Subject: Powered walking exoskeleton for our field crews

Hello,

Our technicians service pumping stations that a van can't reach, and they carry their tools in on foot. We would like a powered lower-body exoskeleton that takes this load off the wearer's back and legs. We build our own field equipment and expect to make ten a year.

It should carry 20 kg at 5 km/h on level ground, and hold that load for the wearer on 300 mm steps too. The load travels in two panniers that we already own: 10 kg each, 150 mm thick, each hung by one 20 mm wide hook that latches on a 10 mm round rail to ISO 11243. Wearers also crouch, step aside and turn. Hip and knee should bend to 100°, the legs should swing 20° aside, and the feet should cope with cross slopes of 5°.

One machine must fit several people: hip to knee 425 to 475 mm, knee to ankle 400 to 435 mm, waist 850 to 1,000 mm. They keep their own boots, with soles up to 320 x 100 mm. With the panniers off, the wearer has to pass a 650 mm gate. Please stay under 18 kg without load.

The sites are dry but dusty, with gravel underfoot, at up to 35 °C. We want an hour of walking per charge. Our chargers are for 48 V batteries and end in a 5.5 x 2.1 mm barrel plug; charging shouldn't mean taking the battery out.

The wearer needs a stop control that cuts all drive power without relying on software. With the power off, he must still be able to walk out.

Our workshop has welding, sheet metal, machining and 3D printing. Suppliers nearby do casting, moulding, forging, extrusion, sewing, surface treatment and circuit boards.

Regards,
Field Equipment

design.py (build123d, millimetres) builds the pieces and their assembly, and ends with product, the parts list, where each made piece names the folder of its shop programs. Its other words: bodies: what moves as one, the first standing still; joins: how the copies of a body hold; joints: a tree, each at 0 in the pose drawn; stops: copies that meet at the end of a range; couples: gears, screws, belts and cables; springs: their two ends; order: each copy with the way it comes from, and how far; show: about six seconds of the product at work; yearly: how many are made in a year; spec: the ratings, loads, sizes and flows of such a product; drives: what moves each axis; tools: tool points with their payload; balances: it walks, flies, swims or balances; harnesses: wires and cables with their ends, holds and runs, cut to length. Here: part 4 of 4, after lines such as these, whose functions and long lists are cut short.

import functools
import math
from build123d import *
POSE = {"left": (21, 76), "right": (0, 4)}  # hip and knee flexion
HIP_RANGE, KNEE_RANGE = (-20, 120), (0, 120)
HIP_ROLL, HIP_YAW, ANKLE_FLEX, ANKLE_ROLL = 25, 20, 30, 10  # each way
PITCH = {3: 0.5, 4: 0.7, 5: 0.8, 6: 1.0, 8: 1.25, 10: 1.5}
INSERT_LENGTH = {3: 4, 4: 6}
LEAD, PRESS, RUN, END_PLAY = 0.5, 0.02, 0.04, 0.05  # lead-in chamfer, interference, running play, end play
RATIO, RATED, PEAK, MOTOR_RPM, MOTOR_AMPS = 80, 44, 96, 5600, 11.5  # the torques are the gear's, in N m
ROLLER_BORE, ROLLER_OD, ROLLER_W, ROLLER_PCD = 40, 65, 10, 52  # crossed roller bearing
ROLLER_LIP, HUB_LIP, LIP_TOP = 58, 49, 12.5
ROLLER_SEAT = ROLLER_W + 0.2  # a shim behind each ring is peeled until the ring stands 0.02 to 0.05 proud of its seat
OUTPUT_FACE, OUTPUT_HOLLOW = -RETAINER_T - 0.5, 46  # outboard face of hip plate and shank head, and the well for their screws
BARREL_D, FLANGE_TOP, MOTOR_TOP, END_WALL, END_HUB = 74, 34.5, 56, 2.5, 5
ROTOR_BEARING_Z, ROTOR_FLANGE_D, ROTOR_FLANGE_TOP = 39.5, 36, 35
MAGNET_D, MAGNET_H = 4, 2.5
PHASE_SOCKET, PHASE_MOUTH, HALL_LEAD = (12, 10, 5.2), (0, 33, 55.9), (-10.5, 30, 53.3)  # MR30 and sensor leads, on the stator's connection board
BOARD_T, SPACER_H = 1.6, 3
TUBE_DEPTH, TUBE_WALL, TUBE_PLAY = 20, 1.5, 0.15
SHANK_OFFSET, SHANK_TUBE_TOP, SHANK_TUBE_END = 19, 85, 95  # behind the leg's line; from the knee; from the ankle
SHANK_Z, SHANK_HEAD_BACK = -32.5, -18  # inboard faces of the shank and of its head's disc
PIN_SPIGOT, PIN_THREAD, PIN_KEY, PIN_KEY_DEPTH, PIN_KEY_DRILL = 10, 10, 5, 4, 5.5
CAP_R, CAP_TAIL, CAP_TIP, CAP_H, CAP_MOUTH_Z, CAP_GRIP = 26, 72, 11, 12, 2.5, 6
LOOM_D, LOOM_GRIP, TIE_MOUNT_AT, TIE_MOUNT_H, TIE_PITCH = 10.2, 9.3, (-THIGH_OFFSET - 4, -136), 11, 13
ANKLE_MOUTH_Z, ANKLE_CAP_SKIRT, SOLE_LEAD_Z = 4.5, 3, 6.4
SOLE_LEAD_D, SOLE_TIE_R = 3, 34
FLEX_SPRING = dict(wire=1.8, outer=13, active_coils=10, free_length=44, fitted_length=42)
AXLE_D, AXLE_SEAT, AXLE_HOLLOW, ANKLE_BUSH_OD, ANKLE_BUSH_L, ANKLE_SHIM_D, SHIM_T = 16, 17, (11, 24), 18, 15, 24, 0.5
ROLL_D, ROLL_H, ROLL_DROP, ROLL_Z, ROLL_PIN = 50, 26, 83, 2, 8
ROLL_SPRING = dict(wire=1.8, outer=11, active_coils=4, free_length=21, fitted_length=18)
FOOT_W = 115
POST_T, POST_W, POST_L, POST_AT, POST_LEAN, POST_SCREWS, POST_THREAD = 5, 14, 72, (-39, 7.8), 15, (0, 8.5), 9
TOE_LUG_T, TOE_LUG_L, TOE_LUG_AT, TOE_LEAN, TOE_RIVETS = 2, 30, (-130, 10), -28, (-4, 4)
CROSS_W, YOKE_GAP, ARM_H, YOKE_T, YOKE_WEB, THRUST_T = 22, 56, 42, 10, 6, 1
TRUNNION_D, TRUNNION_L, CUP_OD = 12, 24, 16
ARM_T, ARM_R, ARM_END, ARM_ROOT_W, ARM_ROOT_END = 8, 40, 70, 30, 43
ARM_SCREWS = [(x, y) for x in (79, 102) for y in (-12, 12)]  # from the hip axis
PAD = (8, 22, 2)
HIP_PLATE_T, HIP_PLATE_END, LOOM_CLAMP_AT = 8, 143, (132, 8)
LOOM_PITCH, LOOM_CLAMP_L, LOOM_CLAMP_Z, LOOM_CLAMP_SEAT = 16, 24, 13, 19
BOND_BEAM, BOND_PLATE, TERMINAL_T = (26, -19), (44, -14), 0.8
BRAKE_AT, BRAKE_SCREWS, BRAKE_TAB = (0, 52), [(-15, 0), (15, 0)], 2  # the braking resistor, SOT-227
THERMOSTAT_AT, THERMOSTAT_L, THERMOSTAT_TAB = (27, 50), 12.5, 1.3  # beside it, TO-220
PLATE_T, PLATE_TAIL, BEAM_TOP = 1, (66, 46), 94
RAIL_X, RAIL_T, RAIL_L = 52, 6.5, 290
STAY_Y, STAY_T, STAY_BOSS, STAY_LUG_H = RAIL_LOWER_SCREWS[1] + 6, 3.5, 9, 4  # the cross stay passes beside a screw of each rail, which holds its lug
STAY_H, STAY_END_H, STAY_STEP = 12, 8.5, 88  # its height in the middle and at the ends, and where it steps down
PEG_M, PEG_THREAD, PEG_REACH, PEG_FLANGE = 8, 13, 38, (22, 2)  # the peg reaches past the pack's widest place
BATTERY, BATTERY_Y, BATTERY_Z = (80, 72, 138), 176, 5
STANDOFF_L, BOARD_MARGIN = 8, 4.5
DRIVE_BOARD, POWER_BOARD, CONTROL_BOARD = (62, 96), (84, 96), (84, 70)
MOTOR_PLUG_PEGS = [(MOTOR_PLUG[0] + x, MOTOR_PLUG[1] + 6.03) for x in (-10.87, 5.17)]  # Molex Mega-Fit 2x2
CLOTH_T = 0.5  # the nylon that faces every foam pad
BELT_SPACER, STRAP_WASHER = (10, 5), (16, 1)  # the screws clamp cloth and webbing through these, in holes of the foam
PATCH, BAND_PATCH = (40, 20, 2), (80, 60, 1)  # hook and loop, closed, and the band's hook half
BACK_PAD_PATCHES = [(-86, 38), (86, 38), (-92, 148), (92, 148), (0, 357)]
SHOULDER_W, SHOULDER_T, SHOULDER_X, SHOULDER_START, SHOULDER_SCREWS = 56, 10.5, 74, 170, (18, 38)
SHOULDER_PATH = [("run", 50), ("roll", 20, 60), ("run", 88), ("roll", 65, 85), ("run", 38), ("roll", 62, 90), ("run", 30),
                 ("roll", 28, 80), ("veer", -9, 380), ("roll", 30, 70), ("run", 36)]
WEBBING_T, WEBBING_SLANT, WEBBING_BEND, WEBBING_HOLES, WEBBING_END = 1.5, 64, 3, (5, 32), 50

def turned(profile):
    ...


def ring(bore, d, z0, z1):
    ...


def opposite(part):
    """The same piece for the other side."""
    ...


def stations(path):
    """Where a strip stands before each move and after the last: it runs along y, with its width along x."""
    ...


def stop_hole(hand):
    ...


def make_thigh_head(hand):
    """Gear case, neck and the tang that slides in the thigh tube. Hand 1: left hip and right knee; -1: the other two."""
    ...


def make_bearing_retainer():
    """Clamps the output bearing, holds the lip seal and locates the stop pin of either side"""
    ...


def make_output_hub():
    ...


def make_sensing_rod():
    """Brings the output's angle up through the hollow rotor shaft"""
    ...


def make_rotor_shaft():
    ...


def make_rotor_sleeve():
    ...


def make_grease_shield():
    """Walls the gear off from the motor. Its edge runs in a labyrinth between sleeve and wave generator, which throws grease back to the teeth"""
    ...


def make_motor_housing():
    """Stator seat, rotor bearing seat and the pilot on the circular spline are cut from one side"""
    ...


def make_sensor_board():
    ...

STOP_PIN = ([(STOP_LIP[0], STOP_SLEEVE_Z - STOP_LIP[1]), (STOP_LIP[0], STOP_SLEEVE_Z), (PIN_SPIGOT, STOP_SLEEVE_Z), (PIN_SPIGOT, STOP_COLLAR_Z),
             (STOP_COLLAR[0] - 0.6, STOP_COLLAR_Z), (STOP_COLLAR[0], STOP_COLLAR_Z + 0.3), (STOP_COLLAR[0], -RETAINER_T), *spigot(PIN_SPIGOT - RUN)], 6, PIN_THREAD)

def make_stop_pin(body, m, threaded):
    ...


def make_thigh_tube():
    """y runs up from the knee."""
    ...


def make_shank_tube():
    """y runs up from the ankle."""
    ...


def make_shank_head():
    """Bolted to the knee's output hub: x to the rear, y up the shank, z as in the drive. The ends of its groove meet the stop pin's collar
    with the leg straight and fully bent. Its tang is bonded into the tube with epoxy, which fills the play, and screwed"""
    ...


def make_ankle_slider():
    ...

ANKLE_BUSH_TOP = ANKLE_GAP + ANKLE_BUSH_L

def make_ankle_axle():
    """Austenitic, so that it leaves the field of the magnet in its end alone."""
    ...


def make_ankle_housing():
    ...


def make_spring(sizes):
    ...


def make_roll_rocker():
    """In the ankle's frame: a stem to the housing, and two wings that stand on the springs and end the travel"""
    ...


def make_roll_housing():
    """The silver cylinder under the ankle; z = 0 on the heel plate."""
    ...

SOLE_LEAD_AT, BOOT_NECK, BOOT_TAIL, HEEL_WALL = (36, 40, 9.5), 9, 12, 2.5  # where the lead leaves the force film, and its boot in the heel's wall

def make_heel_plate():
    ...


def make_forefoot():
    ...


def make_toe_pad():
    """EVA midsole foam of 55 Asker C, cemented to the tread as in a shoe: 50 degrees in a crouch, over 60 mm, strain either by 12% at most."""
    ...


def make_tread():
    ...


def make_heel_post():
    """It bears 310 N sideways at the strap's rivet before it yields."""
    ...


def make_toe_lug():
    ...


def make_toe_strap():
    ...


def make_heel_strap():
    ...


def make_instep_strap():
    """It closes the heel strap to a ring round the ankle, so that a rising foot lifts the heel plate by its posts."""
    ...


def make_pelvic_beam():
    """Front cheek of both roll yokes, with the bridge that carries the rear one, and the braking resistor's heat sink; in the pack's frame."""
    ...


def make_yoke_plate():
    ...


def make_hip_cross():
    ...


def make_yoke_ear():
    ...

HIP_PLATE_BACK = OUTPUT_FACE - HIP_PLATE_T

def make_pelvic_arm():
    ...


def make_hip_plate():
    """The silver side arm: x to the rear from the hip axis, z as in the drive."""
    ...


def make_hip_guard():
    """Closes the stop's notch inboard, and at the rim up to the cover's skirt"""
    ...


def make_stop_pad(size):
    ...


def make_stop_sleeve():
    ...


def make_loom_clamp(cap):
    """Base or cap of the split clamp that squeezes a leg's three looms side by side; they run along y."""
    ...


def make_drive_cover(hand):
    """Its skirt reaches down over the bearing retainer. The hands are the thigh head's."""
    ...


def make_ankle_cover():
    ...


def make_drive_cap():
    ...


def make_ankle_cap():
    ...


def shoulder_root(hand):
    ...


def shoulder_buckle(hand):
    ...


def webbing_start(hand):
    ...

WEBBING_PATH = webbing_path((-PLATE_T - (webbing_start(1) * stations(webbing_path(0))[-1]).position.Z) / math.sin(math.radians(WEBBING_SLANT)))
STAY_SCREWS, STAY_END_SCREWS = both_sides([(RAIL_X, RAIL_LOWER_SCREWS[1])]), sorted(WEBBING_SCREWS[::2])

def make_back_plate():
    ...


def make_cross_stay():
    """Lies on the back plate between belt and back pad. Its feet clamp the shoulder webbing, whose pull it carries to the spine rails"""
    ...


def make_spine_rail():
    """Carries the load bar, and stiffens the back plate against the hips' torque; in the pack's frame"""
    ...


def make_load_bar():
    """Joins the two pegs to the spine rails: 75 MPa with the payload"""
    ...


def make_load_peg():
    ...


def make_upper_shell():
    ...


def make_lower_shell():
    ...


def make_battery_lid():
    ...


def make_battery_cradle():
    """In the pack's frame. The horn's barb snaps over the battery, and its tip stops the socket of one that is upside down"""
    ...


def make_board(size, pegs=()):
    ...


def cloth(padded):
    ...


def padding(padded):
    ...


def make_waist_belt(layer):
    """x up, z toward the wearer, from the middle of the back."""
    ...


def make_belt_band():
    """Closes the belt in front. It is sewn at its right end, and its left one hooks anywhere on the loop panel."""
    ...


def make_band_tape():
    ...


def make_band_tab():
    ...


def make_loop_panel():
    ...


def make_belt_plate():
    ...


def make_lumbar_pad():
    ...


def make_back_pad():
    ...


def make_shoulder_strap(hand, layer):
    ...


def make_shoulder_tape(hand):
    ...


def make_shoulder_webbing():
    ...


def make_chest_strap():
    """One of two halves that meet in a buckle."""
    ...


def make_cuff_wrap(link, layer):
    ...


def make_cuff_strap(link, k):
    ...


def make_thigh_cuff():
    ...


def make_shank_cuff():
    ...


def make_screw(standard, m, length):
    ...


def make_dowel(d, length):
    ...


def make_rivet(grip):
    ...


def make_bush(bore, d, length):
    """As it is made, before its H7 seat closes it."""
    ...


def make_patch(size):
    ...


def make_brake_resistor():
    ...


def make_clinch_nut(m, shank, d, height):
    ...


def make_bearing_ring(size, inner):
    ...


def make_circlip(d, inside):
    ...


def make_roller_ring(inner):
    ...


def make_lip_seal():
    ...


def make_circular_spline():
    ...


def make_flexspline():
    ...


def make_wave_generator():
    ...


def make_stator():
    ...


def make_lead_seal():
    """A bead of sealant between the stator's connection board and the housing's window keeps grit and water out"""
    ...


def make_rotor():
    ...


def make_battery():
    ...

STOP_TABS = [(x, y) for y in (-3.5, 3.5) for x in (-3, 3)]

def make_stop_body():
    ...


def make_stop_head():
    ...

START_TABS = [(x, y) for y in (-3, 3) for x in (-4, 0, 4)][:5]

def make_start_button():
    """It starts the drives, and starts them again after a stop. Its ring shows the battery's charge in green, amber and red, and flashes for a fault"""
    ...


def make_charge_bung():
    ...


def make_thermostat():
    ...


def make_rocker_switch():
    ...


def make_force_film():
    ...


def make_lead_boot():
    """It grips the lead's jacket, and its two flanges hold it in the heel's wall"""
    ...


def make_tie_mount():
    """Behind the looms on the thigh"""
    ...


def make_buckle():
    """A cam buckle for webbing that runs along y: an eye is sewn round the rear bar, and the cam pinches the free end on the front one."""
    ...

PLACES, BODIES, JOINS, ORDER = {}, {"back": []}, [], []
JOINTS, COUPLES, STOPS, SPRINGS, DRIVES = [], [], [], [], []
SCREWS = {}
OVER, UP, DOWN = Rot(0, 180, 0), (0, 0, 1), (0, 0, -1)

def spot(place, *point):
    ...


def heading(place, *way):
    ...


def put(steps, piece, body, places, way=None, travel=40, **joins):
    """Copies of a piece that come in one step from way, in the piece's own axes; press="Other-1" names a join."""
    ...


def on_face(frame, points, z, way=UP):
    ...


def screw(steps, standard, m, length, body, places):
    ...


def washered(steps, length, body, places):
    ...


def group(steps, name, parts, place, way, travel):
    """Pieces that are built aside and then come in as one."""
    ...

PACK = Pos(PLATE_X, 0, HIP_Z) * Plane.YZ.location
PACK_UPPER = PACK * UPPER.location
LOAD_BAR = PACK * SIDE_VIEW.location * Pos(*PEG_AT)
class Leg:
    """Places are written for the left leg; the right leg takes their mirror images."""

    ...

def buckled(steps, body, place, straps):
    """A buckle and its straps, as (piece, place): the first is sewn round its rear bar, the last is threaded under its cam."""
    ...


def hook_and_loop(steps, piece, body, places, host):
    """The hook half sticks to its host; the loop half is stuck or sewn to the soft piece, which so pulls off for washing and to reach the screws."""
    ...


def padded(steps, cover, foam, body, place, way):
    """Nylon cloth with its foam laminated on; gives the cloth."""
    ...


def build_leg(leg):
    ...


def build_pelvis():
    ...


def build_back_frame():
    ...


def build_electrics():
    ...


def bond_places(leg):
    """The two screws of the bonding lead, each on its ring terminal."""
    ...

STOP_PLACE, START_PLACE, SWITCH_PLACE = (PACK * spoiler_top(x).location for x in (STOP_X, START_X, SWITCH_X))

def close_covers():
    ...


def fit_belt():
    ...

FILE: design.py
def fit_shoulder_straps():
    patches = hook_and_loop(ORDER, "Hook and loop", "back", on_face(PACK_UPPER, BACK_PAD_PATCHES, -PLATE_T, DOWN), "Back plate-1")
    cushion = put(ORDER, "Back pad", "back", PACK_UPPER * Pos(0, 0, -PLATE_T), DOWN, 30)
    JOINS.extend([cushion, patch, "glue"] for patch in patches)
    tapes = []
    for leg in LEGS:
        root, end = PACK * shoulder_root(leg.hand), PACK * webbing_start(leg.hand)
        tape, _ = buckled(ORDER, "back", PACK * shoulder_buckle(leg.hand) * Pos(0, 0, -WEBBING_T), [(leg.twin("Shoulder tape"), root), ("Shoulder webbing", end)])
        JOINS.append([padded(ORDER, leg.twin("Shoulder strap"), leg.twin("Shoulder padding"), "back", root, UP), tape, "sew"])
        washered(ORDER, 6, "back", on_face(root, [(0, y) for y in SHOULDER_SCREWS], CLOTH_T))
        washered(ORDER, 6, "back", on_face(end * stations(WEBBING_PATH)[-2], [(0, WEBBING_HOLES[1])], -WEBBING_T, DOWN))
        tapes.append(tape)
    put(ORDER, "Cross stay", "back", PACK, DOWN, 30)
    screw(ORDER, "ISO7380", 4, 12, "back", on_face(PACK, STAY_SCREWS, -PLATE_T - STAY_LUG_H, DOWN))
    screw(ORDER, "ISO7380", 4, 12, "back", on_face(PACK, STAY_END_SCREWS, -PLATE_T - STAY_END_H, DOWN))
    chest = PACK * Pos(SHOULDER_X, 0) * shoulder_root(1) * stations(SHOULDER_PATH)[6] * Pos(0, SHOULDER_PATH[6][1] / 2, -WEBBING_T) * Rot(0, 0, 90)
    halves = buckled(ORDER, "back", chest * Pos(0, 0, -WEBBING_T), [("Chest strap", chest * Rot(0, 0, turn)) for turn in (0, 180)])
    JOINS.extend([half, tape, "sew"] for half, tape in zip(halves, tapes))


def list_joints(leg):
    own, (hip_angle, knee_angle) = leg.own, POSE[leg.side]
    other = "right" if leg.side == "left" else "left"
    free = dict(holds_by="load", lifted=True)  # roll and yaw are free: only the wearer's leg moves and holds them
    leg.hinge("hip roll", "back", "hip cross", "cross", (0, 0, 0), (0, -1, 0), range=[-HIP_ROLL, HIP_ROLL], after={f"{other} hip roll": HIP_ROLL}, **free)
    leg.hinge("hip yaw", "hip cross", "pelvic arm", "cross", (0, 0, 0), range=[-HIP_YAW, HIP_YAW], after={f"{other} hip yaw": HIP_YAW}, **free)
    leg.hinge("hip", "pelvic arm", "thigh", "hip", (0, 0, ROLLER_W / 2), DOWN, range=[end - hip_angle for end in HIP_RANGE])
    leg.hinge("knee", "thigh", "shank", "knee", (0, 0, ROLLER_W / 2), range=[end - knee_angle for end in KNEE_RANGE])
    for joint, frame in (("hip", "thigh"), ("knee", "knee")):
        unit = leg.units[joint]
        leg.hinge(f"{joint} rotor", "thigh", f"{joint} rotor", frame, (0, 0, ROTOR_BEARING_Z))
        COUPLES.append({"follows": own(f"{joint} rotor"), "drive": own(joint), "ratio": -RATIO, "between": [unit["wave"], unit["cup"]], "unit": True})
        # 0.75 N m x 80 x 75% is 45 N m and 2.1 N m gives 126; the gear's own ratings are the limit. On one leg, payload and pack ask 37 N m of the hip.
        DRIVES.append({"joint": own(joint), "by": [unit["stator"], unit["rotor"]], "rated": RATED, "peak": PEAK, "speed": 6 * MOTOR_RPM / RATIO, "brake": False})
    leg.hinge("ankle", "shank", "ankle", "ankle", (0, 0, ANKLE_BUSH_TOP / 2), DOWN, range=[-ANKLE_FLEX, ANKLE_FLEX], lifted=True)
    leg.hinge("ankle roll", "ankle", "foot", "ankle", (0, -ROLL_DROP, ROLL_Z), (1, 0, 0), range=[-ANKLE_ROLL, ANKLE_ROLL], lifted=True)


LEGS = [Leg("left"), Leg("right")]
build_pelvis()
build_back_frame()
for one in LEGS:
    group(ORDER, one.own("leg"), build_leg(one), one.at("hip"), UP, 60)
    screw(ORDER, "ISO4762", 5, 16, one.own("pelvic arm"), one.each("hip", ARM_SCREWS, HIP_PLATE_BACK - ARM_T, DOWN))
    list_joints(one)
build_electrics()
close_covers()
fit_shoulder_straps()
fit_belt()


# ================================================================ Wiring
# Rails   48 V  battery, 30 A, through the 25 A fuse and the soft-start switch that rocker, stop button, thermostat and controller work; a 12 A fuse for each servo board
#         12 V  converter on the power board, 0.5 A, for the stop circuit and the chopper; one on each servo board for its gate drivers
#          5 V  converter on the power board, 0.5 A, for control and foot boards; one on each servo board for it and its encoder board
# Motors               48 V, 11.5 A, 25 A peak: each on its servo board (100 V, 100 A bridges), by the hip or knee loom; there are no brakes or fans
# Hall sensors, thermistors, output angles  encoder board, by the motor's sensor lead; on to the servo board by RS-485 in the same loom
# Force films, ankle angles  foot board, by the sole lead; on to the control board by CAN in the foot loom
# Braking resistor     56 V, 6.8 A, 380 W: chopper on the power board, by the brake lead; its thermostat opens the 48 V switch, by the thermostat lead
# Start button         and its lamps, 5 V, 40 mA: control board, by the start lead; the sounder is on that board
# Stop button          one contact opens the drives' 48 V switch, the other the RUN line that keeps every gate driver supplied (stop, logic and bus leads)
HARNESSES = []
SIGNAL_CABLE = {"kind": "4x0.14 screened twisted-pair robot cable", "d": 4.4}
SPIRAL = "white spiral"
# Free lengths between the holds of each loom, from the pack's clamp on; they reach with the longest thigh
LOOM_LENGTHS = {"hip": (380, 390), "knee": (290, 335, 295), "foot": (336, 318, 495, 328)}
SHANK_TIE = (SHANK_OFFSET, -102, SHANK_Z + TUBE_DEPTH + LOOM_D / 2)


def board_end(board, ref):
    return {"board": board, "ref": ref, "keyed": "polarised, and labelled with its socket"}


def in_pack(side, *points):
    """Points over the leaning part of the back plate, with x measured toward that side."""
    return [spot(PACK_UPPER, side * x, y, z) for x, y, z in points]


def pack_lead(name, first, second, length, points, wires, **holds):
    HARNESSES.append({"name": name, "after": "Battery-1", "ends": {"a": first, "b": second}, "holds": holds,
                      "runs": [{"via": ["a", length, *points, "b"], "cover": "twisted"}],
                      "wires": [[net, f"a.{pin}", f"b.{pin}", *rest] for pin, (net, *rest) in enumerate(wires, 1)]})


def pair(plus, size, amps):
    return [("GND", f"{size} silicone black", amps), (plus, f"{size} silicone red", amps)]


def wire_pack():
    power, control = "Power board-1", "Control board-1"
    socket = {"on": "Battery-1", "by": "XT60", "at": spot(PACK, 0, BATTERY_Y + BATTERY[1] / 2 + 4, BATTERY_Z + 117.5), "out": heading(PACK, 0, 1, 0), "row": heading(PACK, 1, 0, 0)}
    pack_lead("Battery lead", socket, board_end(power, "J1"), 150, in_pack(-1, (10, 25, 112), (22, 48, 80)), pair("BATTERY", "AWG12", 22))
    stop = {"on": "Stop button body-1", "by": "spade 2.8", "at": spot(STOP_PLACE, 0, 0, -31), "out": heading(STOP_PLACE, *DOWN), "row": heading(STOP_PLACE, 1, 0, 0),
            "pins": {str(pin): spot(STOP_PLACE, *tab, -31) for pin, tab in enumerate(STOP_TABS, 1)}}
    switch = {"on": "Main switch-1", "by": "spade 4.8", "at": spot(SWITCH_PLACE, 0, 0, -14), "out": heading(SWITCH_PLACE, *DOWN), "row": heading(SWITCH_PLACE, 1, 0, 0), "pitch": 7}
    HARNESSES.append({
        "name": "Stop lead", "after": "Battery-1", "ends": {"stop": stop, "switch": switch, "chain": board_end(power, "J7"), "main": board_end(power, "J6")},
        "holds": {"top": tie("Spine rail-2", PACK_UPPER * Pos(RAIL_X, 222, 15.5)), "rail": tie("Spine rail-2", PACK_UPPER * Pos(RAIL_X, 142, 18))},
        "runs": [{"via": ["stop", 205, spot(PACK, 84, 505, 98), spot(PACK, 66, 515, 40), "top"], "cover": "twisted"},
                 {"via": ["switch", 205, spot(PACK, 18, 520, 92), spot(PACK, 40, 518, 40), "top"], "cover": "twisted"},
                 {"via": ["top", 82, "rail"], "cover": "twisted"}, ["rail", 48, "chain"], ["rail", 85, "main"]],
        "wires": [*([net, f"stop.{pin}", f"chain.{pin}", f"AWG24 silicone {colour}", 0.2]
                    for pin, (net, colour) in enumerate((("CUT", "yellow"), ("SWITCH", "yellow"), ("+12V", "red"), ("STOP", "red")), 1)),
                  *([net, f"switch.{pin}", f"main.{pin}", "AWG24 silicone blue", 0.2] for pin, net in enumerate(("SWITCH", "GND"), 1))]})
    start = {"on": "Start button-1", "by": "solder", "at": spot(START_PLACE, 0, 0, -25), "out": heading(START_PLACE, *DOWN), "row": heading(START_PLACE, 1, 0, 0),
             "pins": {str(pin): spot(START_PLACE, *tab, -25) for pin, tab in enumerate(START_TABS, 1)}}
    pack_lead("Start lead", start, board_end(control, "J8"), 190, [spot(PACK, 30, 510, 104), spot(PACK, 10, 470, 70)],
              [(net, f"AWG26 silicone {colour}", 0.05) for net, colour in (("+5V", "red"), ("RED_LOW", "orange"), ("GREEN_LOW", "green"), ("START", "white"), ("GND", "black"))])
    thermostat = {"on": "Thermostat-1", "by": "lead", "at": spot(PACK, THERMOSTAT_AT[0], THERMOSTAT_AT[1] + THERMOSTAT_L, YOKE_T + 2.5),
                  "out": heading(PACK, 0, 1, 0), "row": heading(PACK, 1, 0, 0), "pitch": 5}
    pack_lead("Thermostat lead", thermostat, board_end(power, "J10"), 150, [spot(PACK, 34, 100, 30), spot(PACK, 52, 140, 38), "rail", 150, *in_pack(1, (50, 50, 42))],
              [(net, "AWG24 silicone yellow", 0.2) for net in ("COOL", "CUT")], rail=tie("Spine rail-2", PACK * Pos(RAIL_X, 195, 26)))
    resistor = {"on": "Braking resistor-1", "by": "lead", "at": spot(PACK, 0, BRAKE_AT[1] + 12.5, YOKE_T + 8), "out": heading(PACK, 0, 1, 0), "row": heading(PACK, 1, 0, 0), "pitch": 8}
    pack_lead("Brake lead", resistor, board_end(power, "J9"), 350, [spot(PACK, -24, 100, 30), spot(PACK, -54, 140, 48), *in_pack(-1, (56, 0, 50), (48, 80, 50))],
              [(net, "AWG18 silicone black", 6.8) for net in ("DUMP", "BRAKE")])
    pack_lead("Logic lead", board_end(power, "J8"), board_end(control, "J1"), 90, in_pack(1, (20, 163, 38)),
              [(net, f"AWG26 silicone {colour}", 0.3) for net, colour in (("+5V", "red"), ("GND", "black"), ("STOP", "yellow"), ("V_BUS", "white"), ("DRIVES_ON", "green"), ("V_BRAKE", "blue"))])


def wire_servos(leg):
    side = -leg.hand
    for joint, outlet, port, lengths, supply, bus in (
            ("hip", "J2" if side < 0 else "J5", "J2" if side < 0 else "J5", (100, 130 - 10 * side), [(60, 99, 56)], [(42, 205, 34), (92 - 15 * side, 158, 30)]),
            ("knee", "J3" if side < 0 else "J4", "J3" if side < 0 else "J6", (210, 92 - 12 * side), [(20, 112, 60), (78, 210, 62)], [(62, 254, 38)])):
        servo, name = leg.units[joint]["servo"], f"{leg.side.capitalize()} {joint}"
        pack_lead(f"{name} supply", board_end("Power board-1", outlet), board_end(servo, "J1"), lengths[0], in_pack(side, *supply), pair(f"DRIVE_{outlet}>+48V", "AWG16", MOTOR_AMPS))
        pack_lead(f"{name} bus", board_end("Control board-1", port), board_end(servo, "J2"), lengths[1], in_pack(side, *bus),
                  [(net, f"AWG28 silicone {colour}", 0.1) for net, colour in
                   (("RUN", "yellow"), ("GND", "black"), (f"{leg.side.upper()}_H>CAN_H", "white"), (f"{leg.side.upper()}_L>CAN_L", "blue"))])


def clamp_holds(leg, bore):
    """bore: 1 is outermost in the pack and uppermost on the hip plate."""
    pack, hip = leg.clamps["pack"], leg.clamps["hip"]
    return {"pack": {"by": pack["cap"], "after": pack["cap"], "at": spot(pack["place"], -leg.hand * bore * LOOM_PITCH, 0, LOOM_CLAMP_Z), "along": heading(pack["place"], 0, -1, 0)},
            "arm": {"by": hip["cap"], "after": hip["cap"], "along": [-1, 0, 0],
                    "at": leg.points("hip", (LOOM_CLAMP_AT[0], LOOM_CLAMP_AT[1] + bore * LOOM_PITCH, OUTPUT_FACE + LOOM_CLAMP_Z))[0]}}


def tie(to, place):
    return {"tie": to, "at": spot(place), "along": heading(place, 0, -1, 0)}


def thigh_tie(leg, post):
    """post: -1 is the front one of the mount's two."""
    return tie(leg.kept["tie mount"], leg.at("thigh", Pos(*TIE_MOUNT_AT) * Pos(post * TIE_PITCH / 2, 0, TUBE_DEPTH + TIE_MOUNT_H + LOOM_D / 2)))


def cap_hold(unit, height):
    return {"by": unit["cap"], "after": unit["cap"], "at": spot(unit["face"], 0, CAP_TAIL - CAP_GRIP / 2, height), "along": heading(unit["face"], 0, -1, 0)}


def wire_drive(leg, joint, bore, fork, way, **holds):
    unit = leg.units[joint]
    face, stator, side = unit["face"], unit["face"] * Pos(0, 0, -MOTOR_TOP), -leg.hand
    HARNESSES.append({
        "name": f"{leg.side.capitalize()} {joint} loom", "after": "Battery-1",
        "ends": {"phases": board_end(unit["servo"], "J4"), "signals": board_end(unit["servo"], "J3"),
                 "encoder": board_end(unit["board"], "J1"),
                 "motor": {"on": unit["stator"], "by": "MR30", "at": spot(stator, *PHASE_MOUTH), "out": heading(face, 0, 1, 0), "row": heading(face, 1, 0, 0)}},
        "holds": {**clamp_holds(leg, bore), **holds, "cap": cap_hold(unit, CAP_MOUTH_Z), "fork": {"at": in_pack(side, fork)[0], "along": heading(PACK_UPPER, 0, -1, 0)}},
        "runs": [["phases", 80, "fork"], ["signals", 90, "fork"], {"via": ["fork", *way, "cap"], "cover": SPIRAL}, ["cap", 41, "encoder"], ["cap", 27, "motor"]],
        "wires": [[net, f"phases.{pin}", f"motor.{k}", f"AWG16 silicone {colour}", MOTOR_AMPS] for k, (net, pin, colour) in enumerate((("U", 2, "black"), ("V", 4, "grey"), ("W", 1, "white")), 1)],
        "cables": [{**SIGNAL_CABLE, "from": "signals", "to": "encoder", "cores": cores("ENC_A", "ENC_B")}]})
    sensors = {"on": unit["stator"], "by": "lead", "at": spot(stator, *HALL_LEAD), "out": heading(face, *UP), "row": heading(face, 1, 0, 0), "pitch": 0.8}
    HARNESSES.append({
        "name": f"{leg.side.capitalize()} {joint} sensor lead", "after": "Battery-1", "ends": {"motor": sensors, "board": board_end(unit["board"], "J2")},
        "runs": [["motor", 20, "board"]],
        "wires": [[net, f"motor.{pin}", f"board.{pin}", "AWG32 PTFE white", 0.02] for pin, net in enumerate(("+5V", "GND", "HALL_U", "HALL_V", "HALL_W", "NTC"), 1)]})


def cores(*data):
    return [[net, str(pin), str(pin), colour, 0.1] for pin, (net, colour) in enumerate(zip(("+5V", "GND", *data), ("brown", "white", "green", "yellow")), 1)]


def wire_leg(leg):
    on, side, ankle, name = leg.points, -leg.hand, leg.units["ankle"], leg.side.capitalize()
    slack, loop = LOOM_LENGTHS["hip"]
    wire_drive(leg, "hip", -1, (84, 0, 42),
               [85, "pack", slack, *on("hip", (140, 80, -118), (190, 8, -90), (222, -24, -42), (192, -16, 0)), "arm",
                loop, *on("hip", (90, -18, 16), (70, -55, 36), (48, -100, 56)), *on("thigh", (34, -126, 80), (-10, -126, 80), (-32, -104, 66))])
    slack, over, down = LOOM_LENGTHS["knee"]
    wire_drive(leg, "knee", 1, (108, 120, 58),
               [210, "pack", slack, *on("hip", (136, 86, -90), (168, 48, -62), (192, 28, -26), (172, 22, 2)), "arm",
                over, *on("hip", (86, 30, 28), (30, 38, 68)), *on("thigh", (-33, 16, 78), (-56, -41, 66), (-52, -95, 44)), "thigh",
                down, *on("thigh", (-69, -213, 42), (-68, -285, 50))],
               thigh=thigh_tie(leg, -1))
    slack, over, down, arch = LOOM_LENGTHS["foot"]
    back = 0 if leg.side == "left" else 50  # with the knee straight, the loom bows behind the knee cap
    foot_cores = cores(*(f"{leg.side.upper()}_{line}>CAN_{line}" for line in "HL"))
    HARNESSES.append({
        "name": f"{name} foot loom", "after": "Battery-1",
        "ends": {"control": board_end("Control board-1", "J4" if side < 0 else "J7"), "foot": board_end(ankle["board"], "J1")},
        "holds": {**clamp_holds(leg, 0), "thigh": thigh_tie(leg, 1),
                  "shank": tie(leg.kept["shank tube"], leg.at("shank", Pos(*SHANK_TIE))), "cap": cap_hold(ankle, ANKLE_MOUTH_Z)},
        "runs": [["control", 370, *in_pack(side, (36, 185, 72), (70, 100, 84), (96, 10, 62)), "pack"], ["cap", 41, "foot"],
                 {"via": ["pack", slack, *on("hip", (138, 84, -104), (180, 26, -74), (208, 0, -34), (182, 2, 1)), "arm",
                          over, *on("hip", (82, 8, 34), (28, 14, 76)), *on("thigh", (-20, -6, 82), (-40, -50, 68), (-39, -98, 44)), "thigh",
                          down, *on("thigh", (back / 2 - 55, -213, 46), (back - 60, -281, 64), (back - 45, -337, 74), (back - 6, -394, 76)),
                          *on("shank", (18 + back / 2, -40, 64), (19, -72, 16)), "shank",
                          arch, *on("shank", (42, -160, -4), (92, -210, 0), (106, -262, 2), (70, -308, 2)), "cap"], "cover": SPIRAL}],
        "cables": [{"kind": "2x0.14 robot cable", "d": 4, "from": "control", "to": "foot", "cores": foot_cores[:2]},
                   {"kind": "2x0.14 screened twisted-pair robot cable", "d": 4.4, "from": "control", "to": "foot", "cores": foot_cores[2:]}]})
    film = {"on": leg.kept["film"], "by": "lead", "at": on("foot", SOLE_LEAD_AT)[0], "out": [0, side, 0], "row": heading(leg.at("foot"), 0, 1, 0), "pitch": 0.8}
    boot = {"by": leg.kept["boot"], "at": on("foot", (FOOT_W / 2 + BOOT_TAIL / 3, *SOLE_LEAD_AT[1:]))[0], "along": [0, -side, 0]}
    HARNESSES.append({
        "name": f"{name} sole lead", "after": "Battery-1", "ends": {"board": board_end(ankle["board"], "J2"), "film": film},
        "holds": {"cover": tie(ankle["cover"], ankle["face"] * Pos(0, -SOLE_TIE_R, SOLE_LEAD_Z)), "boot": boot},
        "runs": [["board", 12, "cover", 145, *on("foot", (108, 0, 58), (110, 28, 50), (100, 44, 22)), "boot", 26, "film"]],
        "cables": [{"kind": "3x0.08 PUR robot cable", "d": SOLE_LEAD_D, "from": "board", "to": "film",
                    "cores": [[net, str(pin), str(pin), colour, 0.01] for pin, (net, colour) in enumerate((("HEEL", "white"), ("+3V3", "brown"), ("BALL", "green")), 1)]}]})
    rings = {end: {"on": stud, "by": "ring M3", "at": spot(place, 0, 0, -TERMINAL_T), "out": [0, 0, -1], "row": heading(place, *UP)}
             for end, stud, (_, place) in zip(("beam", "arm"), leg.kept["bond"], bond_places(leg))}
    HARNESSES.append({"name": f"{name} bonding lead", "after": "Battery-1", "ends": rings, "wires": [["FRAME", "beam.1", "arm.1", "AWG16 silicone black"]],
                      "runs": [["beam", 360, *on("hip", (165, -100, -135), (112, -148, -70), (62, -90, -26)), "arm"]]})


wire_pack()
for one in LEGS:
    wire_servos(one)
    wire_leg(one)


def copies(piece, part):
    return [place * part for place in PLACES[piece]]


if __name__ == "__main__":
    assembly = Compound(children=[
        *copies("Upper shell", make_upper_shell()),  # Upper shell
        *copies("Lower shell", make_lower_shell()),  # Lower shell
        *copies("Battery lid", make_battery_lid()),  # Battery lid
        *copies("Battery cradle", make_battery_cradle()),  # Battery cradle
        *copies("Back plate", make_back_plate()),  # Back plate
        *copies("Spine rail", make_spine_rail()),  # Spine rail
        *copies("Cross stay", make_cross_stay()),  # Cross stay
        *copies("Load bar", make_load_bar()),  # Load bar
        *copies("Load peg", make_load_peg()),  # Load peg
        *copies("Power board", make_board(POWER_BOARD)),  # Power board
        *copies("Control board", make_board(CONTROL_BOARD)),  # Control board
        *copies("Servo board", make_board(DRIVE_BOARD, MOTOR_PLUG_PEGS)),  # Servo board
        *copies("Encoder board", make_sensor_board()),  # Encoder board
        *copies("Foot board", make_sensor_board()),  # Foot board
        *copies("Pelvic beam", make_pelvic_beam()),  # Pelvic beam
        *copies("Yoke plate", make_yoke_plate()),  # Yoke plate
        *copies("Hip cross", make_hip_cross()),  # Hip cross
        *copies("Yoke ear", make_yoke_ear()),  # Yoke ear
        *copies("Pelvic arm", make_pelvic_arm()),  # Pelvic arm
        *copies("Hip plate left", make_hip_plate()),  # Hip plate left
        *copies("Hip plate right", opposite(make_hip_plate())),  # Hip plate right
        *copies("Hip guard", make_hip_guard()),  # Hip guard
        *copies("Stop pad", make_stop_pad(PAD)),  # Stop pad
        *copies("Stop sleeve", make_stop_sleeve()),  # Stop sleeve
        *copies("Loom clamp", make_loom_clamp(cap=False)),  # Loom clamp
        *copies("Loom clamp cap", make_loom_clamp(cap=True)),  # Loom clamp cap
        *copies("Thigh head A", make_thigh_head(1)),  # Thigh head A
        *copies("Thigh head B", make_thigh_head(-1)),  # Thigh head B
        *copies("Bearing retainer", make_bearing_retainer()),  # Bearing retainer
        *copies("Output hub", make_output_hub()),  # Output hub
        *copies("Motor housing", make_motor_housing()),  # Motor housing
        *copies("Rotor sleeve", make_rotor_sleeve()),  # Rotor sleeve
        *copies("Grease shield", make_grease_shield()),  # Grease shield
        *copies("Ankle housing", make_ankle_housing()),  # Ankle housing
        *copies("Roll rocker", make_roll_rocker()),  # Roll rocker
        *copies("Roll housing", make_roll_housing()),  # Roll housing
        *copies("Rotor shaft", make_rotor_shaft()),  # Rotor shaft
        *copies("Sensing rod", make_sensing_rod()),  # Sensing rod
        *copies("Stop pin", make_stop_pin(*STOP_PIN)),  # Stop pin
        *copies("Thigh tube", make_thigh_tube()),  # Thigh tube
        *copies("Shank tube", make_shank_tube()),  # Shank tube
        *copies("Shank head left", make_shank_head()),  # Shank head left
        *copies("Shank head right", opposite(make_shank_head())),  # Shank head right
        *copies("Ankle slider left", make_ankle_slider()),  # Ankle slider left
        *copies("Ankle slider right", opposite(make_ankle_slider())),  # Ankle slider right
        *copies("Ankle axle", make_ankle_axle()),  # Ankle axle
        *copies("Flexion spring", make_spring(FLEX_SPRING)),  # Flexion spring
        *copies("Roll spring", make_spring(ROLL_SPRING)),  # Roll spring
        *copies("Heel plate left", make_heel_plate()),  # Heel plate left
        *copies("Heel plate right", opposite(make_heel_plate())),  # Heel plate right
        *copies("Forefoot plate", make_forefoot()),  # Forefoot plate
        *copies("Toe pad", make_toe_pad()),  # Toe pad
        *copies("Tread", make_tread()),  # Tread
        *copies("Heel post", make_heel_post()),  # Heel post
        *copies("Toe lug", make_toe_lug()),  # Toe lug
        *copies("Heel strap", make_heel_strap()),  # Heel strap
        *copies("Instep strap", make_instep_strap()),  # Instep strap
        *copies("Toe strap", make_toe_strap()),  # Toe strap
        *copies("Hip cover left", make_drive_cover(1)),  # Hip cover left
        *copies("Hip cover right", make_drive_cover(-1)),  # Hip cover right
        *copies("Knee cover left", make_drive_cover(-1)),  # Knee cover left
        *copies("Knee cover right", make_drive_cover(1)),  # Knee cover right
        *copies("Ankle cover left", make_ankle_cover()),  # Ankle cover left
        *copies("Ankle cover right", opposite(make_ankle_cover())),  # Ankle cover right
        *copies("Drive cap", make_drive_cap()),  # Drive cap
        *copies("Ankle cap", make_ankle_cap()),  # Ankle cap
        *copies("Thigh cuff", make_thigh_cuff()),  # Thigh cuff
        *copies("Shank cuff left", make_shank_cuff()),  # Shank cuff left
        *copies("Shank cuff right", opposite(make_shank_cuff())),  # Shank cuff right

        *copies("Thigh wrap", make_cuff_wrap("thigh", cloth)),  # Thigh wrap
        *copies("Thigh padding", make_cuff_wrap("thigh", padding)),  # Thigh padding
        *copies("Thigh strap upper", make_cuff_strap("thigh", 0)),  # Thigh strap upper
        *copies("Thigh strap lower", make_cuff_strap("thigh", 1)),  # Thigh strap lower
        *copies("Shank wrap", make_cuff_wrap("shank", cloth)),  # Shank wrap
        *copies("Shank padding", make_cuff_wrap("shank", padding)),  # Shank padding
        *copies("Shank strap upper", make_cuff_strap("shank", 0)),  # Shank strap upper
        *copies("Shank strap lower", make_cuff_strap("shank", 1)),  # Shank strap lower
        *copies("Waist belt", make_waist_belt(cloth)),  # Waist belt
        *copies("Belt padding", make_waist_belt(padding)),  # Belt padding
        *copies("Belt band", make_belt_band()),  # Belt band
        *copies("Band tape", make_band_tape()),  # Band tape
        *copies("Band tab", make_band_tab()),  # Band tab
        *copies("Belt loop panel", make_loop_panel()),  # Belt loop panel
        *copies("Lumbar pad", make_lumbar_pad()),  # Lumbar pad
        *copies("Back pad", make_back_pad()),  # Back pad
        *copies("Belt plate", make_belt_plate()),  # Belt plate
        *copies("Chest strap", make_chest_strap()),  # Chest strap
        *copies("Shoulder strap left", make_shoulder_strap(1, cloth)),  # Shoulder strap left
        *copies("Shoulder padding left", make_shoulder_strap(1, padding)),  # Shoulder padding left
        *copies("Shoulder strap right", make_shoulder_strap(-1, cloth)),  # Shoulder strap right
        *copies("Shoulder padding right", make_shoulder_strap(-1, padding)),  # Shoulder padding right
        *copies("Shoulder tape left", make_shoulder_tape(1)),  # Shoulder tape left
        *copies("Shoulder tape right", make_shoulder_tape(-1)),  # Shoulder tape right
        *copies("Shoulder webbing", make_shoulder_webbing()),  # Shoulder webbing
        *copies("Motor stator", make_stator()),  # Motor stator
        *copies("Motor rotor", make_rotor()),  # Motor rotor
        *copies("Circular spline", make_circular_spline()),  # Circular spline
        *copies("Flexspline", make_flexspline()),  # Flexspline
        *copies("Wave generator", make_wave_generator()),  # Wave generator
        *copies("Crossed roller outer ring", make_roller_ring(False)),  # Crossed roller outer ring
        *copies("Crossed roller inner ring", make_roller_ring(True)),  # Crossed roller inner ring
        *copies("Outer ring shim", ring(ROLLER_LIP, ROLLER_OD - 0.2, ROLLER_W, ROLLER_SEAT)),  # Outer ring shim
        *copies("Inner ring shim", ring(ROLLER_BORE + 0.2, HUB_LIP, ROLLER_W, ROLLER_SEAT)),  # Inner ring shim
        *copies("Lip seal", make_lip_seal()),  # Lip seal
        *copies("Lead seal", make_lead_seal()),  # Lead seal
        *copies("Bearing 6900 outer", make_bearing_ring("6900", False)),  # Bearing 6900 outer
        *copies("Bearing 6900 inner", make_bearing_ring("6900", True)),  # Bearing 6900 inner
        *copies("Bore circlip 22", make_circlip(22, True)),  # Bore circlip 22
        *copies("Shaft circlip 10", make_circlip(10, False)),  # Shaft circlip 10
        *copies("Shaft circlip 16", make_circlip(AXLE_D, False)),  # Shaft circlip 16
        *copies("Sensor magnet", ring(0, MAGNET_D, 0, MAGNET_H)),  # Sensor magnet
        *copies("Board spacer", ring(3.2, 5.5, 0, SPACER_H)),  # Board spacer
        *copies("Roll bush", make_bush(ROLL_PIN + RUN, ROLL_PIN + 2, 8)),  # Roll bush
        *copies("Ankle bush", make_bush(AXLE_D, ANKLE_BUSH_OD, ANKLE_BUSH_L)),  # Ankle bush
        *copies("Ankle shim", ring(AXLE_D + 0.1, ANKLE_SHIM_D, 0, SHIM_T)),  # Ankle shim
        *copies("Thrust washer", ring(TRUNNION_D + 0.1, 21, 0, THRUST_T)),  # Thrust washer
        *copies("Needle bearing", ring(TRUNNION_D + RUN, CUP_OD + PRESS, 0, YOKE_T)),  # Needle bearing
        *copies("Trunnion", make_dowel(TRUNNION_D, TRUNNION_L)),  # Trunnion
        *copies("Roll pin", make_dowel(ROLL_PIN, 40)),  # Roll pin
        *copies("Dowel 4x16", make_dowel(4, 16)),  # Dowel 4x16
        *copies("Dowel 6x16", make_dowel(6, 16)),  # Dowel 6x16
        *copies("Ear dowel", make_dowel(6, 20)),  # Ear dowel
        *copies("Rivet", make_rivet(TOE_LUG_T + WEBBING_T)),  # Rivet
        *copies("Heel rivet", make_rivet(POST_T + WEBBING_T)),  # Heel rivet
        *copies("Post rivet", make_rivet(POST_T)),  # Post rivet
        *copies("Insert M3", ring(3, 4, -INSERT_LENGTH[3], 0)),  # Insert M3
        *copies("Insert M4", ring(4, 5, -INSERT_LENGTH[4], 0)),  # Insert M4
        *copies("Clinch nut M3", make_clinch_nut(3, 4.2, 6.3, 1.5)),  # Clinch nut M3
        *copies("Clinch nut M4", make_clinch_nut(4, 5.4, 7.9, 2)),  # Clinch nut M4
        *copies("Standoff M3", ring(3, 4.2, 0, STANDOFF_L)),  # Standoff M3
        *copies("Belt spacer", ring(4.3, BELT_SPACER[0], 0, BELT_SPACER[1])),  # Belt spacer
        *copies("Strap washer", ring(4.3, STRAP_WASHER[0], 0, STRAP_WASHER[1])),  # Strap washer
        *copies("Hook and loop", make_patch(PATCH)),  # Hook and loop
        *copies("Band hook and loop", make_patch(BAND_PATCH)),  # Band hook and loop
        *copies("Buckle", make_buckle()),  # Buckle
        *copies("Tie mount", make_tie_mount()),  # Tie mount
        *copies("Battery", make_battery()),  # Battery
        *copies("Braking resistor", make_brake_resistor()),  # Braking resistor
        *copies("Stop button body", make_stop_body()),  # Stop button body
        *copies("Stop button head", make_stop_head()),  # Stop button head
        *copies("Stop button nut", ring(16, 20, -4, 0)),  # Stop button nut
        *copies("Start button", make_start_button()),  # Start button
        *copies("Start button nut", ring(16, 20, -3, 0)),  # Start button nut
        *copies("Main switch", make_rocker_switch()),  # Main switch
        *copies("Thermostat", make_thermostat()),  # Thermostat
        *copies("Charge bung", make_charge_bung()),  # Charge bung
        *copies("Force film left", make_force_film()),  # Force film left
        *copies("Force film right", opposite(make_force_film())),  # Force film right
        *copies("Lead boot", make_lead_boot()),  # Lead boot
        *copies("Countersunk screw M3x12", make_screw("ISO10642", 3, 12)),  # Countersunk screw M3x12
        *copies("Countersunk screw M4x10", make_screw("ISO10642", 4, 10)),  # Countersunk screw M4x10
        *copies("Set screw", turned([(0, -5), (3, -5), (4, -4.5), (4, 0), (0, 0)])),  # Set screw
        *copies("Cap screw M3x8", make_screw("ISO4762", 3, 8)),  # Cap screw M3x8
        *copies("Cap screw M3x12", make_screw("ISO4762", 3, 12)),  # Cap screw M3x12
        *copies("Cap screw M3x20", make_screw("ISO4762", 3, 20)),  # Cap screw M3x20
        *copies("Cap screw M3x25", make_screw("ISO4762", 3, 25)),  # Cap screw M3x25
        *copies("Cap screw M4x16", make_screw("ISO4762", 4, 16)),  # Cap screw M4x16
        *copies("Cap screw M5x12", make_screw("ISO4762", 5, 12)),  # Cap screw M5x12
        *copies("Cap screw M5x16", make_screw("ISO4762", 5, 16)),  # Cap screw M5x16
        *copies("Cap screw M6x20", make_screw("ISO4762", 6, 20)),  # Cap screw M6x20
        *copies("Button screw M3x6", make_screw("ISO7380", 3, 6)),  # Button screw M3x6
        *copies("Button screw M3x8", make_screw("ISO7380", 3, 8)),  # Button screw M3x8
        *copies("Button screw M3x10", make_screw("ISO7380", 3, 10)),  # Button screw M3x10
        *copies("Button screw M4x6", make_screw("ISO7380", 4, 6)),  # Button screw M4x6
        *copies("Button screw M4x8", make_screw("ISO7380", 4, 8)),  # Button screw M4x8
        *copies("Button screw M4x10", make_screw("ISO7380", 4, 10)),  # Button screw M4x10
        *copies("Button screw M4x12", make_screw("ISO7380", 4, 12)),  # Button screw M4x12
        *copies("Button screw M4x20", make_screw("ISO7380", 4, 20)),  # Button screw M4x20
    ])


# ================================================================ Product
ALLOY, SHEET, STEEL, STAINLESS = "aluminium 7075-T6", "aluminium 5052-H32", "alloy steel 42CrMo4", "stainless steel 304"
BLUE, WHITE, SILVER, BLACK, CLOTH = "#0a46c8 paint", "white paint", "aluminium", "black plastic", "black fabric"
MOTOR = f"frameless brushless motor kit 70 x 10 with Hall sensors, thermistor and MR30 socket, 48 V {MOTOR_AMPS} A, 0.75 N m, {MOTOR_RPM} rpm"
GEAR = f"strain wave reducer, flat component set 25, {RATIO} to 1, {RATED} N m"
ROLLER = "crossed roller bearing 40 x 65 x 10, split outer ring, 10.6 kN"
STOP = "compact emergency stop button 16 mm, one-piece, latching, 2 NC"
START = "push button 16 mm, momentary, 1 NO, with a red and green LED ring for 5 V"


def made(name, material, finish, **more):
    return name, {"folder": name.lower().replace(" ", "_"), "material": material, "finish": finish, **more}


def bought(name, what, **more):
    return name, {"bought": what, **more}


def thread(male, d, pitch, z0, z1, at=(0, 0)):
    return {"male": male, "d": d, "pitch": pitch, "from": [*at, z0], "to": [*at, z1]}


def stop_thread(hand):
    return [thread(False, 6, PITCH[6], 0, PIN_THREAD + 2, stop_hole(hand))]


def pin_thread(pin):
    body, m, threaded = pin
    return [thread(True, m, PITCH[m], body[-1][1] + 2, body[-1][1] + threaded)]


def stride(seconds, left, right):
    """A moment of the walk; for each leg: hip, knee and ankle flexion, hip roll, hip yaw and ankle roll."""
    move = {}
    for side, (hip, knee, *free) in (("left", left), ("right", right)):
        angles = (hip - POSE[side][0], knee - POSE[side][1], *free)
        move.update({f"{side} {joint}": angle for joint, angle in zip(("hip", "knee", "ankle", "hip roll", "hip yaw", "ankle roll"), angles)})
    return {"move": move, "seconds": seconds}


SWING, STANCE = (*POSE["left"], 0, 0, 0, 0), (*POSE["right"], 0, 0, 0, 0)
REACH, HEEL_STRIKE, ROLL_OVER, PUSH_OFF = (42, 55, 12, 0, 3, 0), (28, 6, 0, 0, 5, 0), (-8, 5, 6, 0, -3, 0), (-15, 30, -8, 0, -5, 0)
STEP_UP, SIDE_STEP = (85, 105, 15, 3, 0, 0), (35, 45, 5, 18, 12, 8)

product = {
    "name": "Powered lower-body exoskeleton",
    "yearly": 10,
    "balances": True,  # it walks, and its wearer keeps it upright
    "pieces": dict([
        made("Upper shell", "PA12", BLUE),
        made("Lower shell", "PA12", BLUE),
        made("Battery lid", "PA12", BLUE),
        made("Battery cradle", "PA12", BLACK),
        made("Back plate", SHEET, SILVER),
        made("Spine rail", ALLOY, SILVER),
        made("Cross stay", ALLOY, SILVER),
        made("Load bar", ALLOY, SILVER),
        made("Load peg", ALLOY, "black paint", threads=[thread(True, PEG_M, PITCH[PEG_M], -2, -PEG_THREAD)]),
        made("Power board", "FR4", "green"),
        made("Control board", "FR4", "green"),
        made("Servo board", "FR4", "green"),
        made("Encoder board", "FR4", "green"),
        made("Foot board", "FR4", "green"),
        made("Pelvic beam", ALLOY, SILVER),
        made("Yoke plate", ALLOY, SILVER),
        made("Hip cross", ALLOY, SILVER),
        made("Yoke ear", ALLOY, SILVER),
        made("Pelvic arm", ALLOY, SILVER),
        made("Hip plate left", ALLOY, SILVER),
        made("Hip plate right", ALLOY, SILVER),
        made("Stop pad", "rubber NR", "black rubber"),
        made("Hip guard", "PA12", BLUE),
        made("Stop sleeve", "rubber NR", "black rubber"),
        made("Loom clamp", "PA12", BLACK),
        made("Loom clamp cap", "PA12", BLACK),
        made("Thigh head A", ALLOY, BLUE, threads=stop_thread(1)),
        made("Thigh head B", ALLOY, BLUE, threads=stop_thread(-1)),
        made("Bearing retainer", ALLOY, SILVER),
        made("Output hub", ALLOY, SILVER),
        made("Motor housing", ALLOY, SILVER),
        made("Rotor sleeve", ALLOY, SILVER),
        made("Grease shield", SHEET, SILVER),
        made("Ankle housing", ALLOY, SILVER),
        made("Roll rocker", ALLOY, SILVER),
        made("Roll housing", ALLOY, SILVER),
        made("Rotor shaft", ALLOY, SILVER),
        made("Sensing rod", STAINLESS, "bright steel"),
        made("Stop pin", STEEL, "blackened steel", threads=pin_thread(STOP_PIN)),
        made("Thigh tube", "aluminium 6061-T6", BLUE),
        made("Shank tube", "aluminium 6061-T6", SILVER),
        made("Shank head left", ALLOY, SILVER),
        made("Shank head right", ALLOY, SILVER),
        made("Ankle slider left", ALLOY, SILVER),
        made("Ankle slider right", ALLOY, SILVER),
        made("Ankle axle", STAINLESS, "bright steel"),
        made("Flexion spring", "spring steel", "blackened steel"),
        made("Roll spring", "spring steel", "blackened steel"),
        made("Heel plate left", ALLOY, SILVER),
        made("Heel plate right", ALLOY, SILVER),
        made("Forefoot plate", "PA12", "dark grey plastic"),
        made("Toe pad", "foam", "dark grey plastic"),
        made("Tread", "rubber NR", "black rubber"),
        made("Heel post", ALLOY, SILVER),
        made("Toe lug", ALLOY, SILVER),
        made("Heel strap", "fabric", CLOTH),
        made("Instep strap", "fabric", CLOTH),
        made("Toe strap", "fabric", CLOTH),
        made("Hip cover left", "PA12", BLUE),
        made("Hip cover right", "PA12", BLUE),
        made("Knee cover left", "PA12", BLUE),
        made("Knee cover right", "PA12", BLUE),
        made("Ankle cover left", "PA12", BLUE),
        made("Ankle cover right", "PA12", BLUE),
        made("Drive cap", "PA12", WHITE),
        made("Ankle cap", "PA12", WHITE),
        made("Thigh cuff", "PA12", BLACK),
        made("Shank cuff left", "PA12", BLACK),
        made("Shank cuff right", "PA12", BLACK),
        made("Thigh wrap", "fabric", CLOTH),
        made("Thigh padding", "foam", CLOTH),
        made("Thigh strap upper", "fabric", CLOTH),
        made("Thigh strap lower", "fabric", CLOTH),
        made("Shank wrap", "fabric", CLOTH),
        made("Shank padding", "foam", CLOTH),
        made("Shank strap upper", "fabric", CLOTH),
        made("Shank strap lower", "fabric", CLOTH),
        made("Waist belt", "fabric", CLOTH),
        made("Belt padding", "foam", CLOTH),
        made("Belt band", "fabric", CLOTH),
        made("Band tape", "fabric", CLOTH),
        made("Band tab", "fabric", CLOTH),
        made("Belt loop panel", "fabric", CLOTH),
        made("Lumbar pad", "foam", CLOTH),
        made("Back pad", "foam", CLOTH),
        made("Belt plate", SHEET, SILVER),
        made("Chest strap", "fabric", CLOTH),
        made("Shoulder strap left", "fabric", CLOTH),
        made("Shoulder padding left", "foam", CLOTH),
        made("Shoulder strap right", "fabric", CLOTH),
        made("Shoulder padding right", "foam", CLOTH),
        made("Shoulder tape left", "fabric", CLOTH),
        made("Shoulder tape right", "fabric", CLOTH),
        made("Shoulder webbing", "fabric", CLOTH),
        bought("Motor stator", MOTOR, material="laminated silicon steel and potted copper", finish="copper", grams=192),
        bought("Motor rotor", MOTOR, material="steel ring with neodymium magnets", finish="nickel", grams=72),
        bought("Circular spline", GEAR, material="cast iron", finish="grey steel", grams=128),
        bought("Flexspline", GEAR, material="alloy steel", finish="bright steel", grams=37),
        bought("Wave generator", GEAR, material="bearing steel", finish="bright steel", grams=75),
        bought("Crossed roller outer ring", ROLLER, material="bearing steel", finish="ground steel", grams=93),
        bought("Crossed roller inner ring", ROLLER, material="bearing steel", finish="ground steel", grams=67),
        bought("Outer ring shim", "peelable shim ring 58 x 65, 0.2 thick as fitted", material="stainless steel", finish="bright steel", grams=1),
        bought("Inner ring shim", "peelable shim ring 40 x 49, 0.2 thick as fitted", material="stainless steel", finish="bright steel", grams=1),
        bought("Lip seal", "radial lip seal 55 x 63 x 4", material="rubber NBR", finish="black rubber", grams=4),
        bought("Lead seal", "neutral-cure silicone potting resin, 0.5 ml", material="silicone", finish="black rubber", grams=0.5),
        bought("Bearing 6900 outer", "BEARING 6900"),
        bought("Bearing 6900 inner", "BEARING 6900"),
        bought("Bore circlip 22", "bore circlip DIN 472 22 x 1", material="spring steel", finish="blackened steel", grams=1.1, flexible=True),
        bought("Shaft circlip 10", "shaft circlip DIN 471 10 x 1", material="spring steel", finish="blackened steel", grams=0.3, flexible=True),
        bought("Shaft circlip 16", "shaft circlip DIN 471 16 x 1", material="stainless spring steel", finish="bright steel", grams=0.8, flexible=True),
        bought("Sensor magnet", "encoder magnet 4 x 2.5, N35H, magnetised across its diameter", material="neodymium", finish="nickel", grams=0.24),
        bought("Board spacer", "spacer sleeve 3.2 x 5.5 x 3, nylon", material="PA6", finish="white plastic", grams=0.1),
        bought("Roll bush", "polymer plain bush 8 x 10 x 8, bore E10 when fitted", material="PA6", finish="grey plastic", grams=0.3),
        bought("Ankle bush", "wrapped bush 16 x 18 x 15, PTFE-lined", material="steel, bronze and PTFE", finish="bronze", grams=5.9),
        bought("Ankle shim", "thrust washer 16 x 24 x 0.5, PTFE on bronze mesh", material="bronze and PTFE", finish="bronze", grams=0.6),
        bought("Thrust washer", "thrust washer 12 x 21 x 1, PTFE-lined", material="bronze and PTFE", finish="bronze", grams=1.7),
        bought("Needle bearing", "drawn cup needle bearing HK1210, 12 x 16 x 10", material="bearing steel", finish="bright steel", grams=4.6),
        bought("Trunnion", "hardened dowel pin ISO 8734 12 x 24", material="hardened steel 60 HRC", finish="ground steel", grams=21),
        bought("Roll pin", "hardened dowel pin ISO 8734 8 x 40", material="hardened steel 60 HRC", finish="ground steel", grams=16),
        bought("Dowel 4x16", "ISO2338 4x16"),
        bought("Dowel 6x16", "ISO2338 6x16"),
        bought("Ear dowel", "hardened dowel pin ISO 8734 6 x 20", material="hardened steel 60 HRC", finish="ground steel", grams=4.4),
        bought("Rivet", "RIVET 4x3.5"),
        bought("Heel rivet", "RIVET 4x6.5"),
        bought("Post rivet", "RIVET 4x5"),
        bought("Set screw", "ISO4026 M4x5"),
        bought("Insert M3", "INSERT M3x4"),
        bought("Insert M4", "INSERT M4x6"),
        bought("Clinch nut M3", "CLINCH M3"),
        bought("Clinch nut M4", "CLINCH M4"),
        bought("Standoff M3", "STANDOFF M3x8"),
        bought("Belt spacer", "spacer sleeve 4.3 x 10 x 5, aluminium", material="aluminium", finish="aluminium", grams=0.9),
        bought("Strap washer", "large washer 4.3 x 16 x 1", material="stainless steel", finish="steel", grams=1.5),
        bought("Hook and loop", "hook and loop fastener 40 x 20, self-adhesive", material="fabric", finish=CLOTH, grams=0.6),
        bought("Band hook and loop", "hook and loop fastener 60 x 50, sew-on", material="fabric", finish=CLOTH, grams=2),
        bought("Buckle", "cam buckle for 25 mm webbing", material="acetal", finish="black plastic", grams=5),
        bought("Tie mount", "self-adhesive twin stand-off cable tie mount 24 x 16 x 11", material="PA6", finish="black plastic", grams=1.2),
        bought("Battery", "lithium-ion battery 13S2P, 48 V 6 Ah 30 A, with protection board, thermistor and charge socket", material="18650 cells in a PC-ABS case", finish="black plastic", grams=1350),
        bought("Braking resistor", "thick-film power resistor 8.2 ohm 400 W, SOT-227, with leads", material="copper, alumina and epoxy", finish="black plastic", grams=26),
        bought("Stop button body", STOP, material="PA6", finish="yellow plastic", grams=10, threads=[thread(True, 16, 1, -9.5, -0.5)]),
        bought("Stop button head", STOP, material="PA6", finish="red plastic", grams=6),
        bought("Stop button nut", STOP, material="PA6", finish="grey plastic", grams=1.5, threads=[thread(False, 16, 1, -4, 0)]),
        bought("Start button", START, material="PA6", finish="black plastic", grams=6, threads=[thread(True, 16, 1, -9.5, -0.5)]),
        bought("Start button nut", START, material="PA6", finish="grey plastic", grams=1, threads=[thread(False, 16, 1, -3, 0)]),
        bought("Main switch", "SWITCH rocker"),
        bought("Thermostat", "bimetal thermostat TO-220, opens at 55 C, gold contacts, with leads", material="copper and PPS", finish="black plastic", grams=2),
        bought("Charge bung", "blanking plug for a 14 mm hole", material="rubber EPDM", finish="black rubber", grams=0.8),
        bought("Force film left", "force-sensing film sensor, heel and ball, left", material="PET", finish="black plastic", grams=3),
        bought("Force film right", "force-sensing film sensor, heel and ball, right", material="PET", finish="black plastic", grams=3),
        bought("Lead boot", "strain relief boot for 3 mm cable, 9 mm slot in a 2.5 mm wall", material="PVC", finish="black rubber", grams=0.9),
        *(bought(name, f"{standard} M{m}x{length}") for name, (standard, m, length) in SCREWS.items()),
    ]),
    "bodies": BODIES,
    "joins": JOINS,
    "joints": JOINTS,
    "couples": COUPLES,
    "stops": STOPS,
    "springs": SPRINGS,
    "drives": DRIVES,
    # The payload is a pair of panniers, one on each peg, beside the pack and close to the back; their common centre is the load bar's middle.
    "tools": [{"on": "Load bar-1", "at": spot(LOAD_BAR), "payload_kg": 20}],
    "harnesses": HARNESSES,
    "order": ORDER,
    "show": [stride(0.4, REACH, ROLL_OVER), stride(0.5, HEEL_STRIKE, PUSH_OFF), stride(0.7, STANCE, SWING),
             stride(0.4, ROLL_OVER, REACH), stride(0.5, PUSH_OFF, HEEL_STRIKE), stride(0.7, SWING, STANCE),
             stride(1, STEP_UP, STANCE), stride(1, SIDE_STEP, STANCE), stride(0.8, SWING, STANCE)],
    "spec": {"grams": 14000, "volts": 48,
             "loads": [{"on": "Pelvic beam-1", "newtons": 200, "way": [0, 0, -1]}, *({"on": f"Load peg-{k}", "newtons": 100, "way": [0, 0, -1]} for k in (1, 2)),
                       *({"joint": drive["joint"], "newton_metres": drive["rated"]} for drive in DRIVES)]},
}
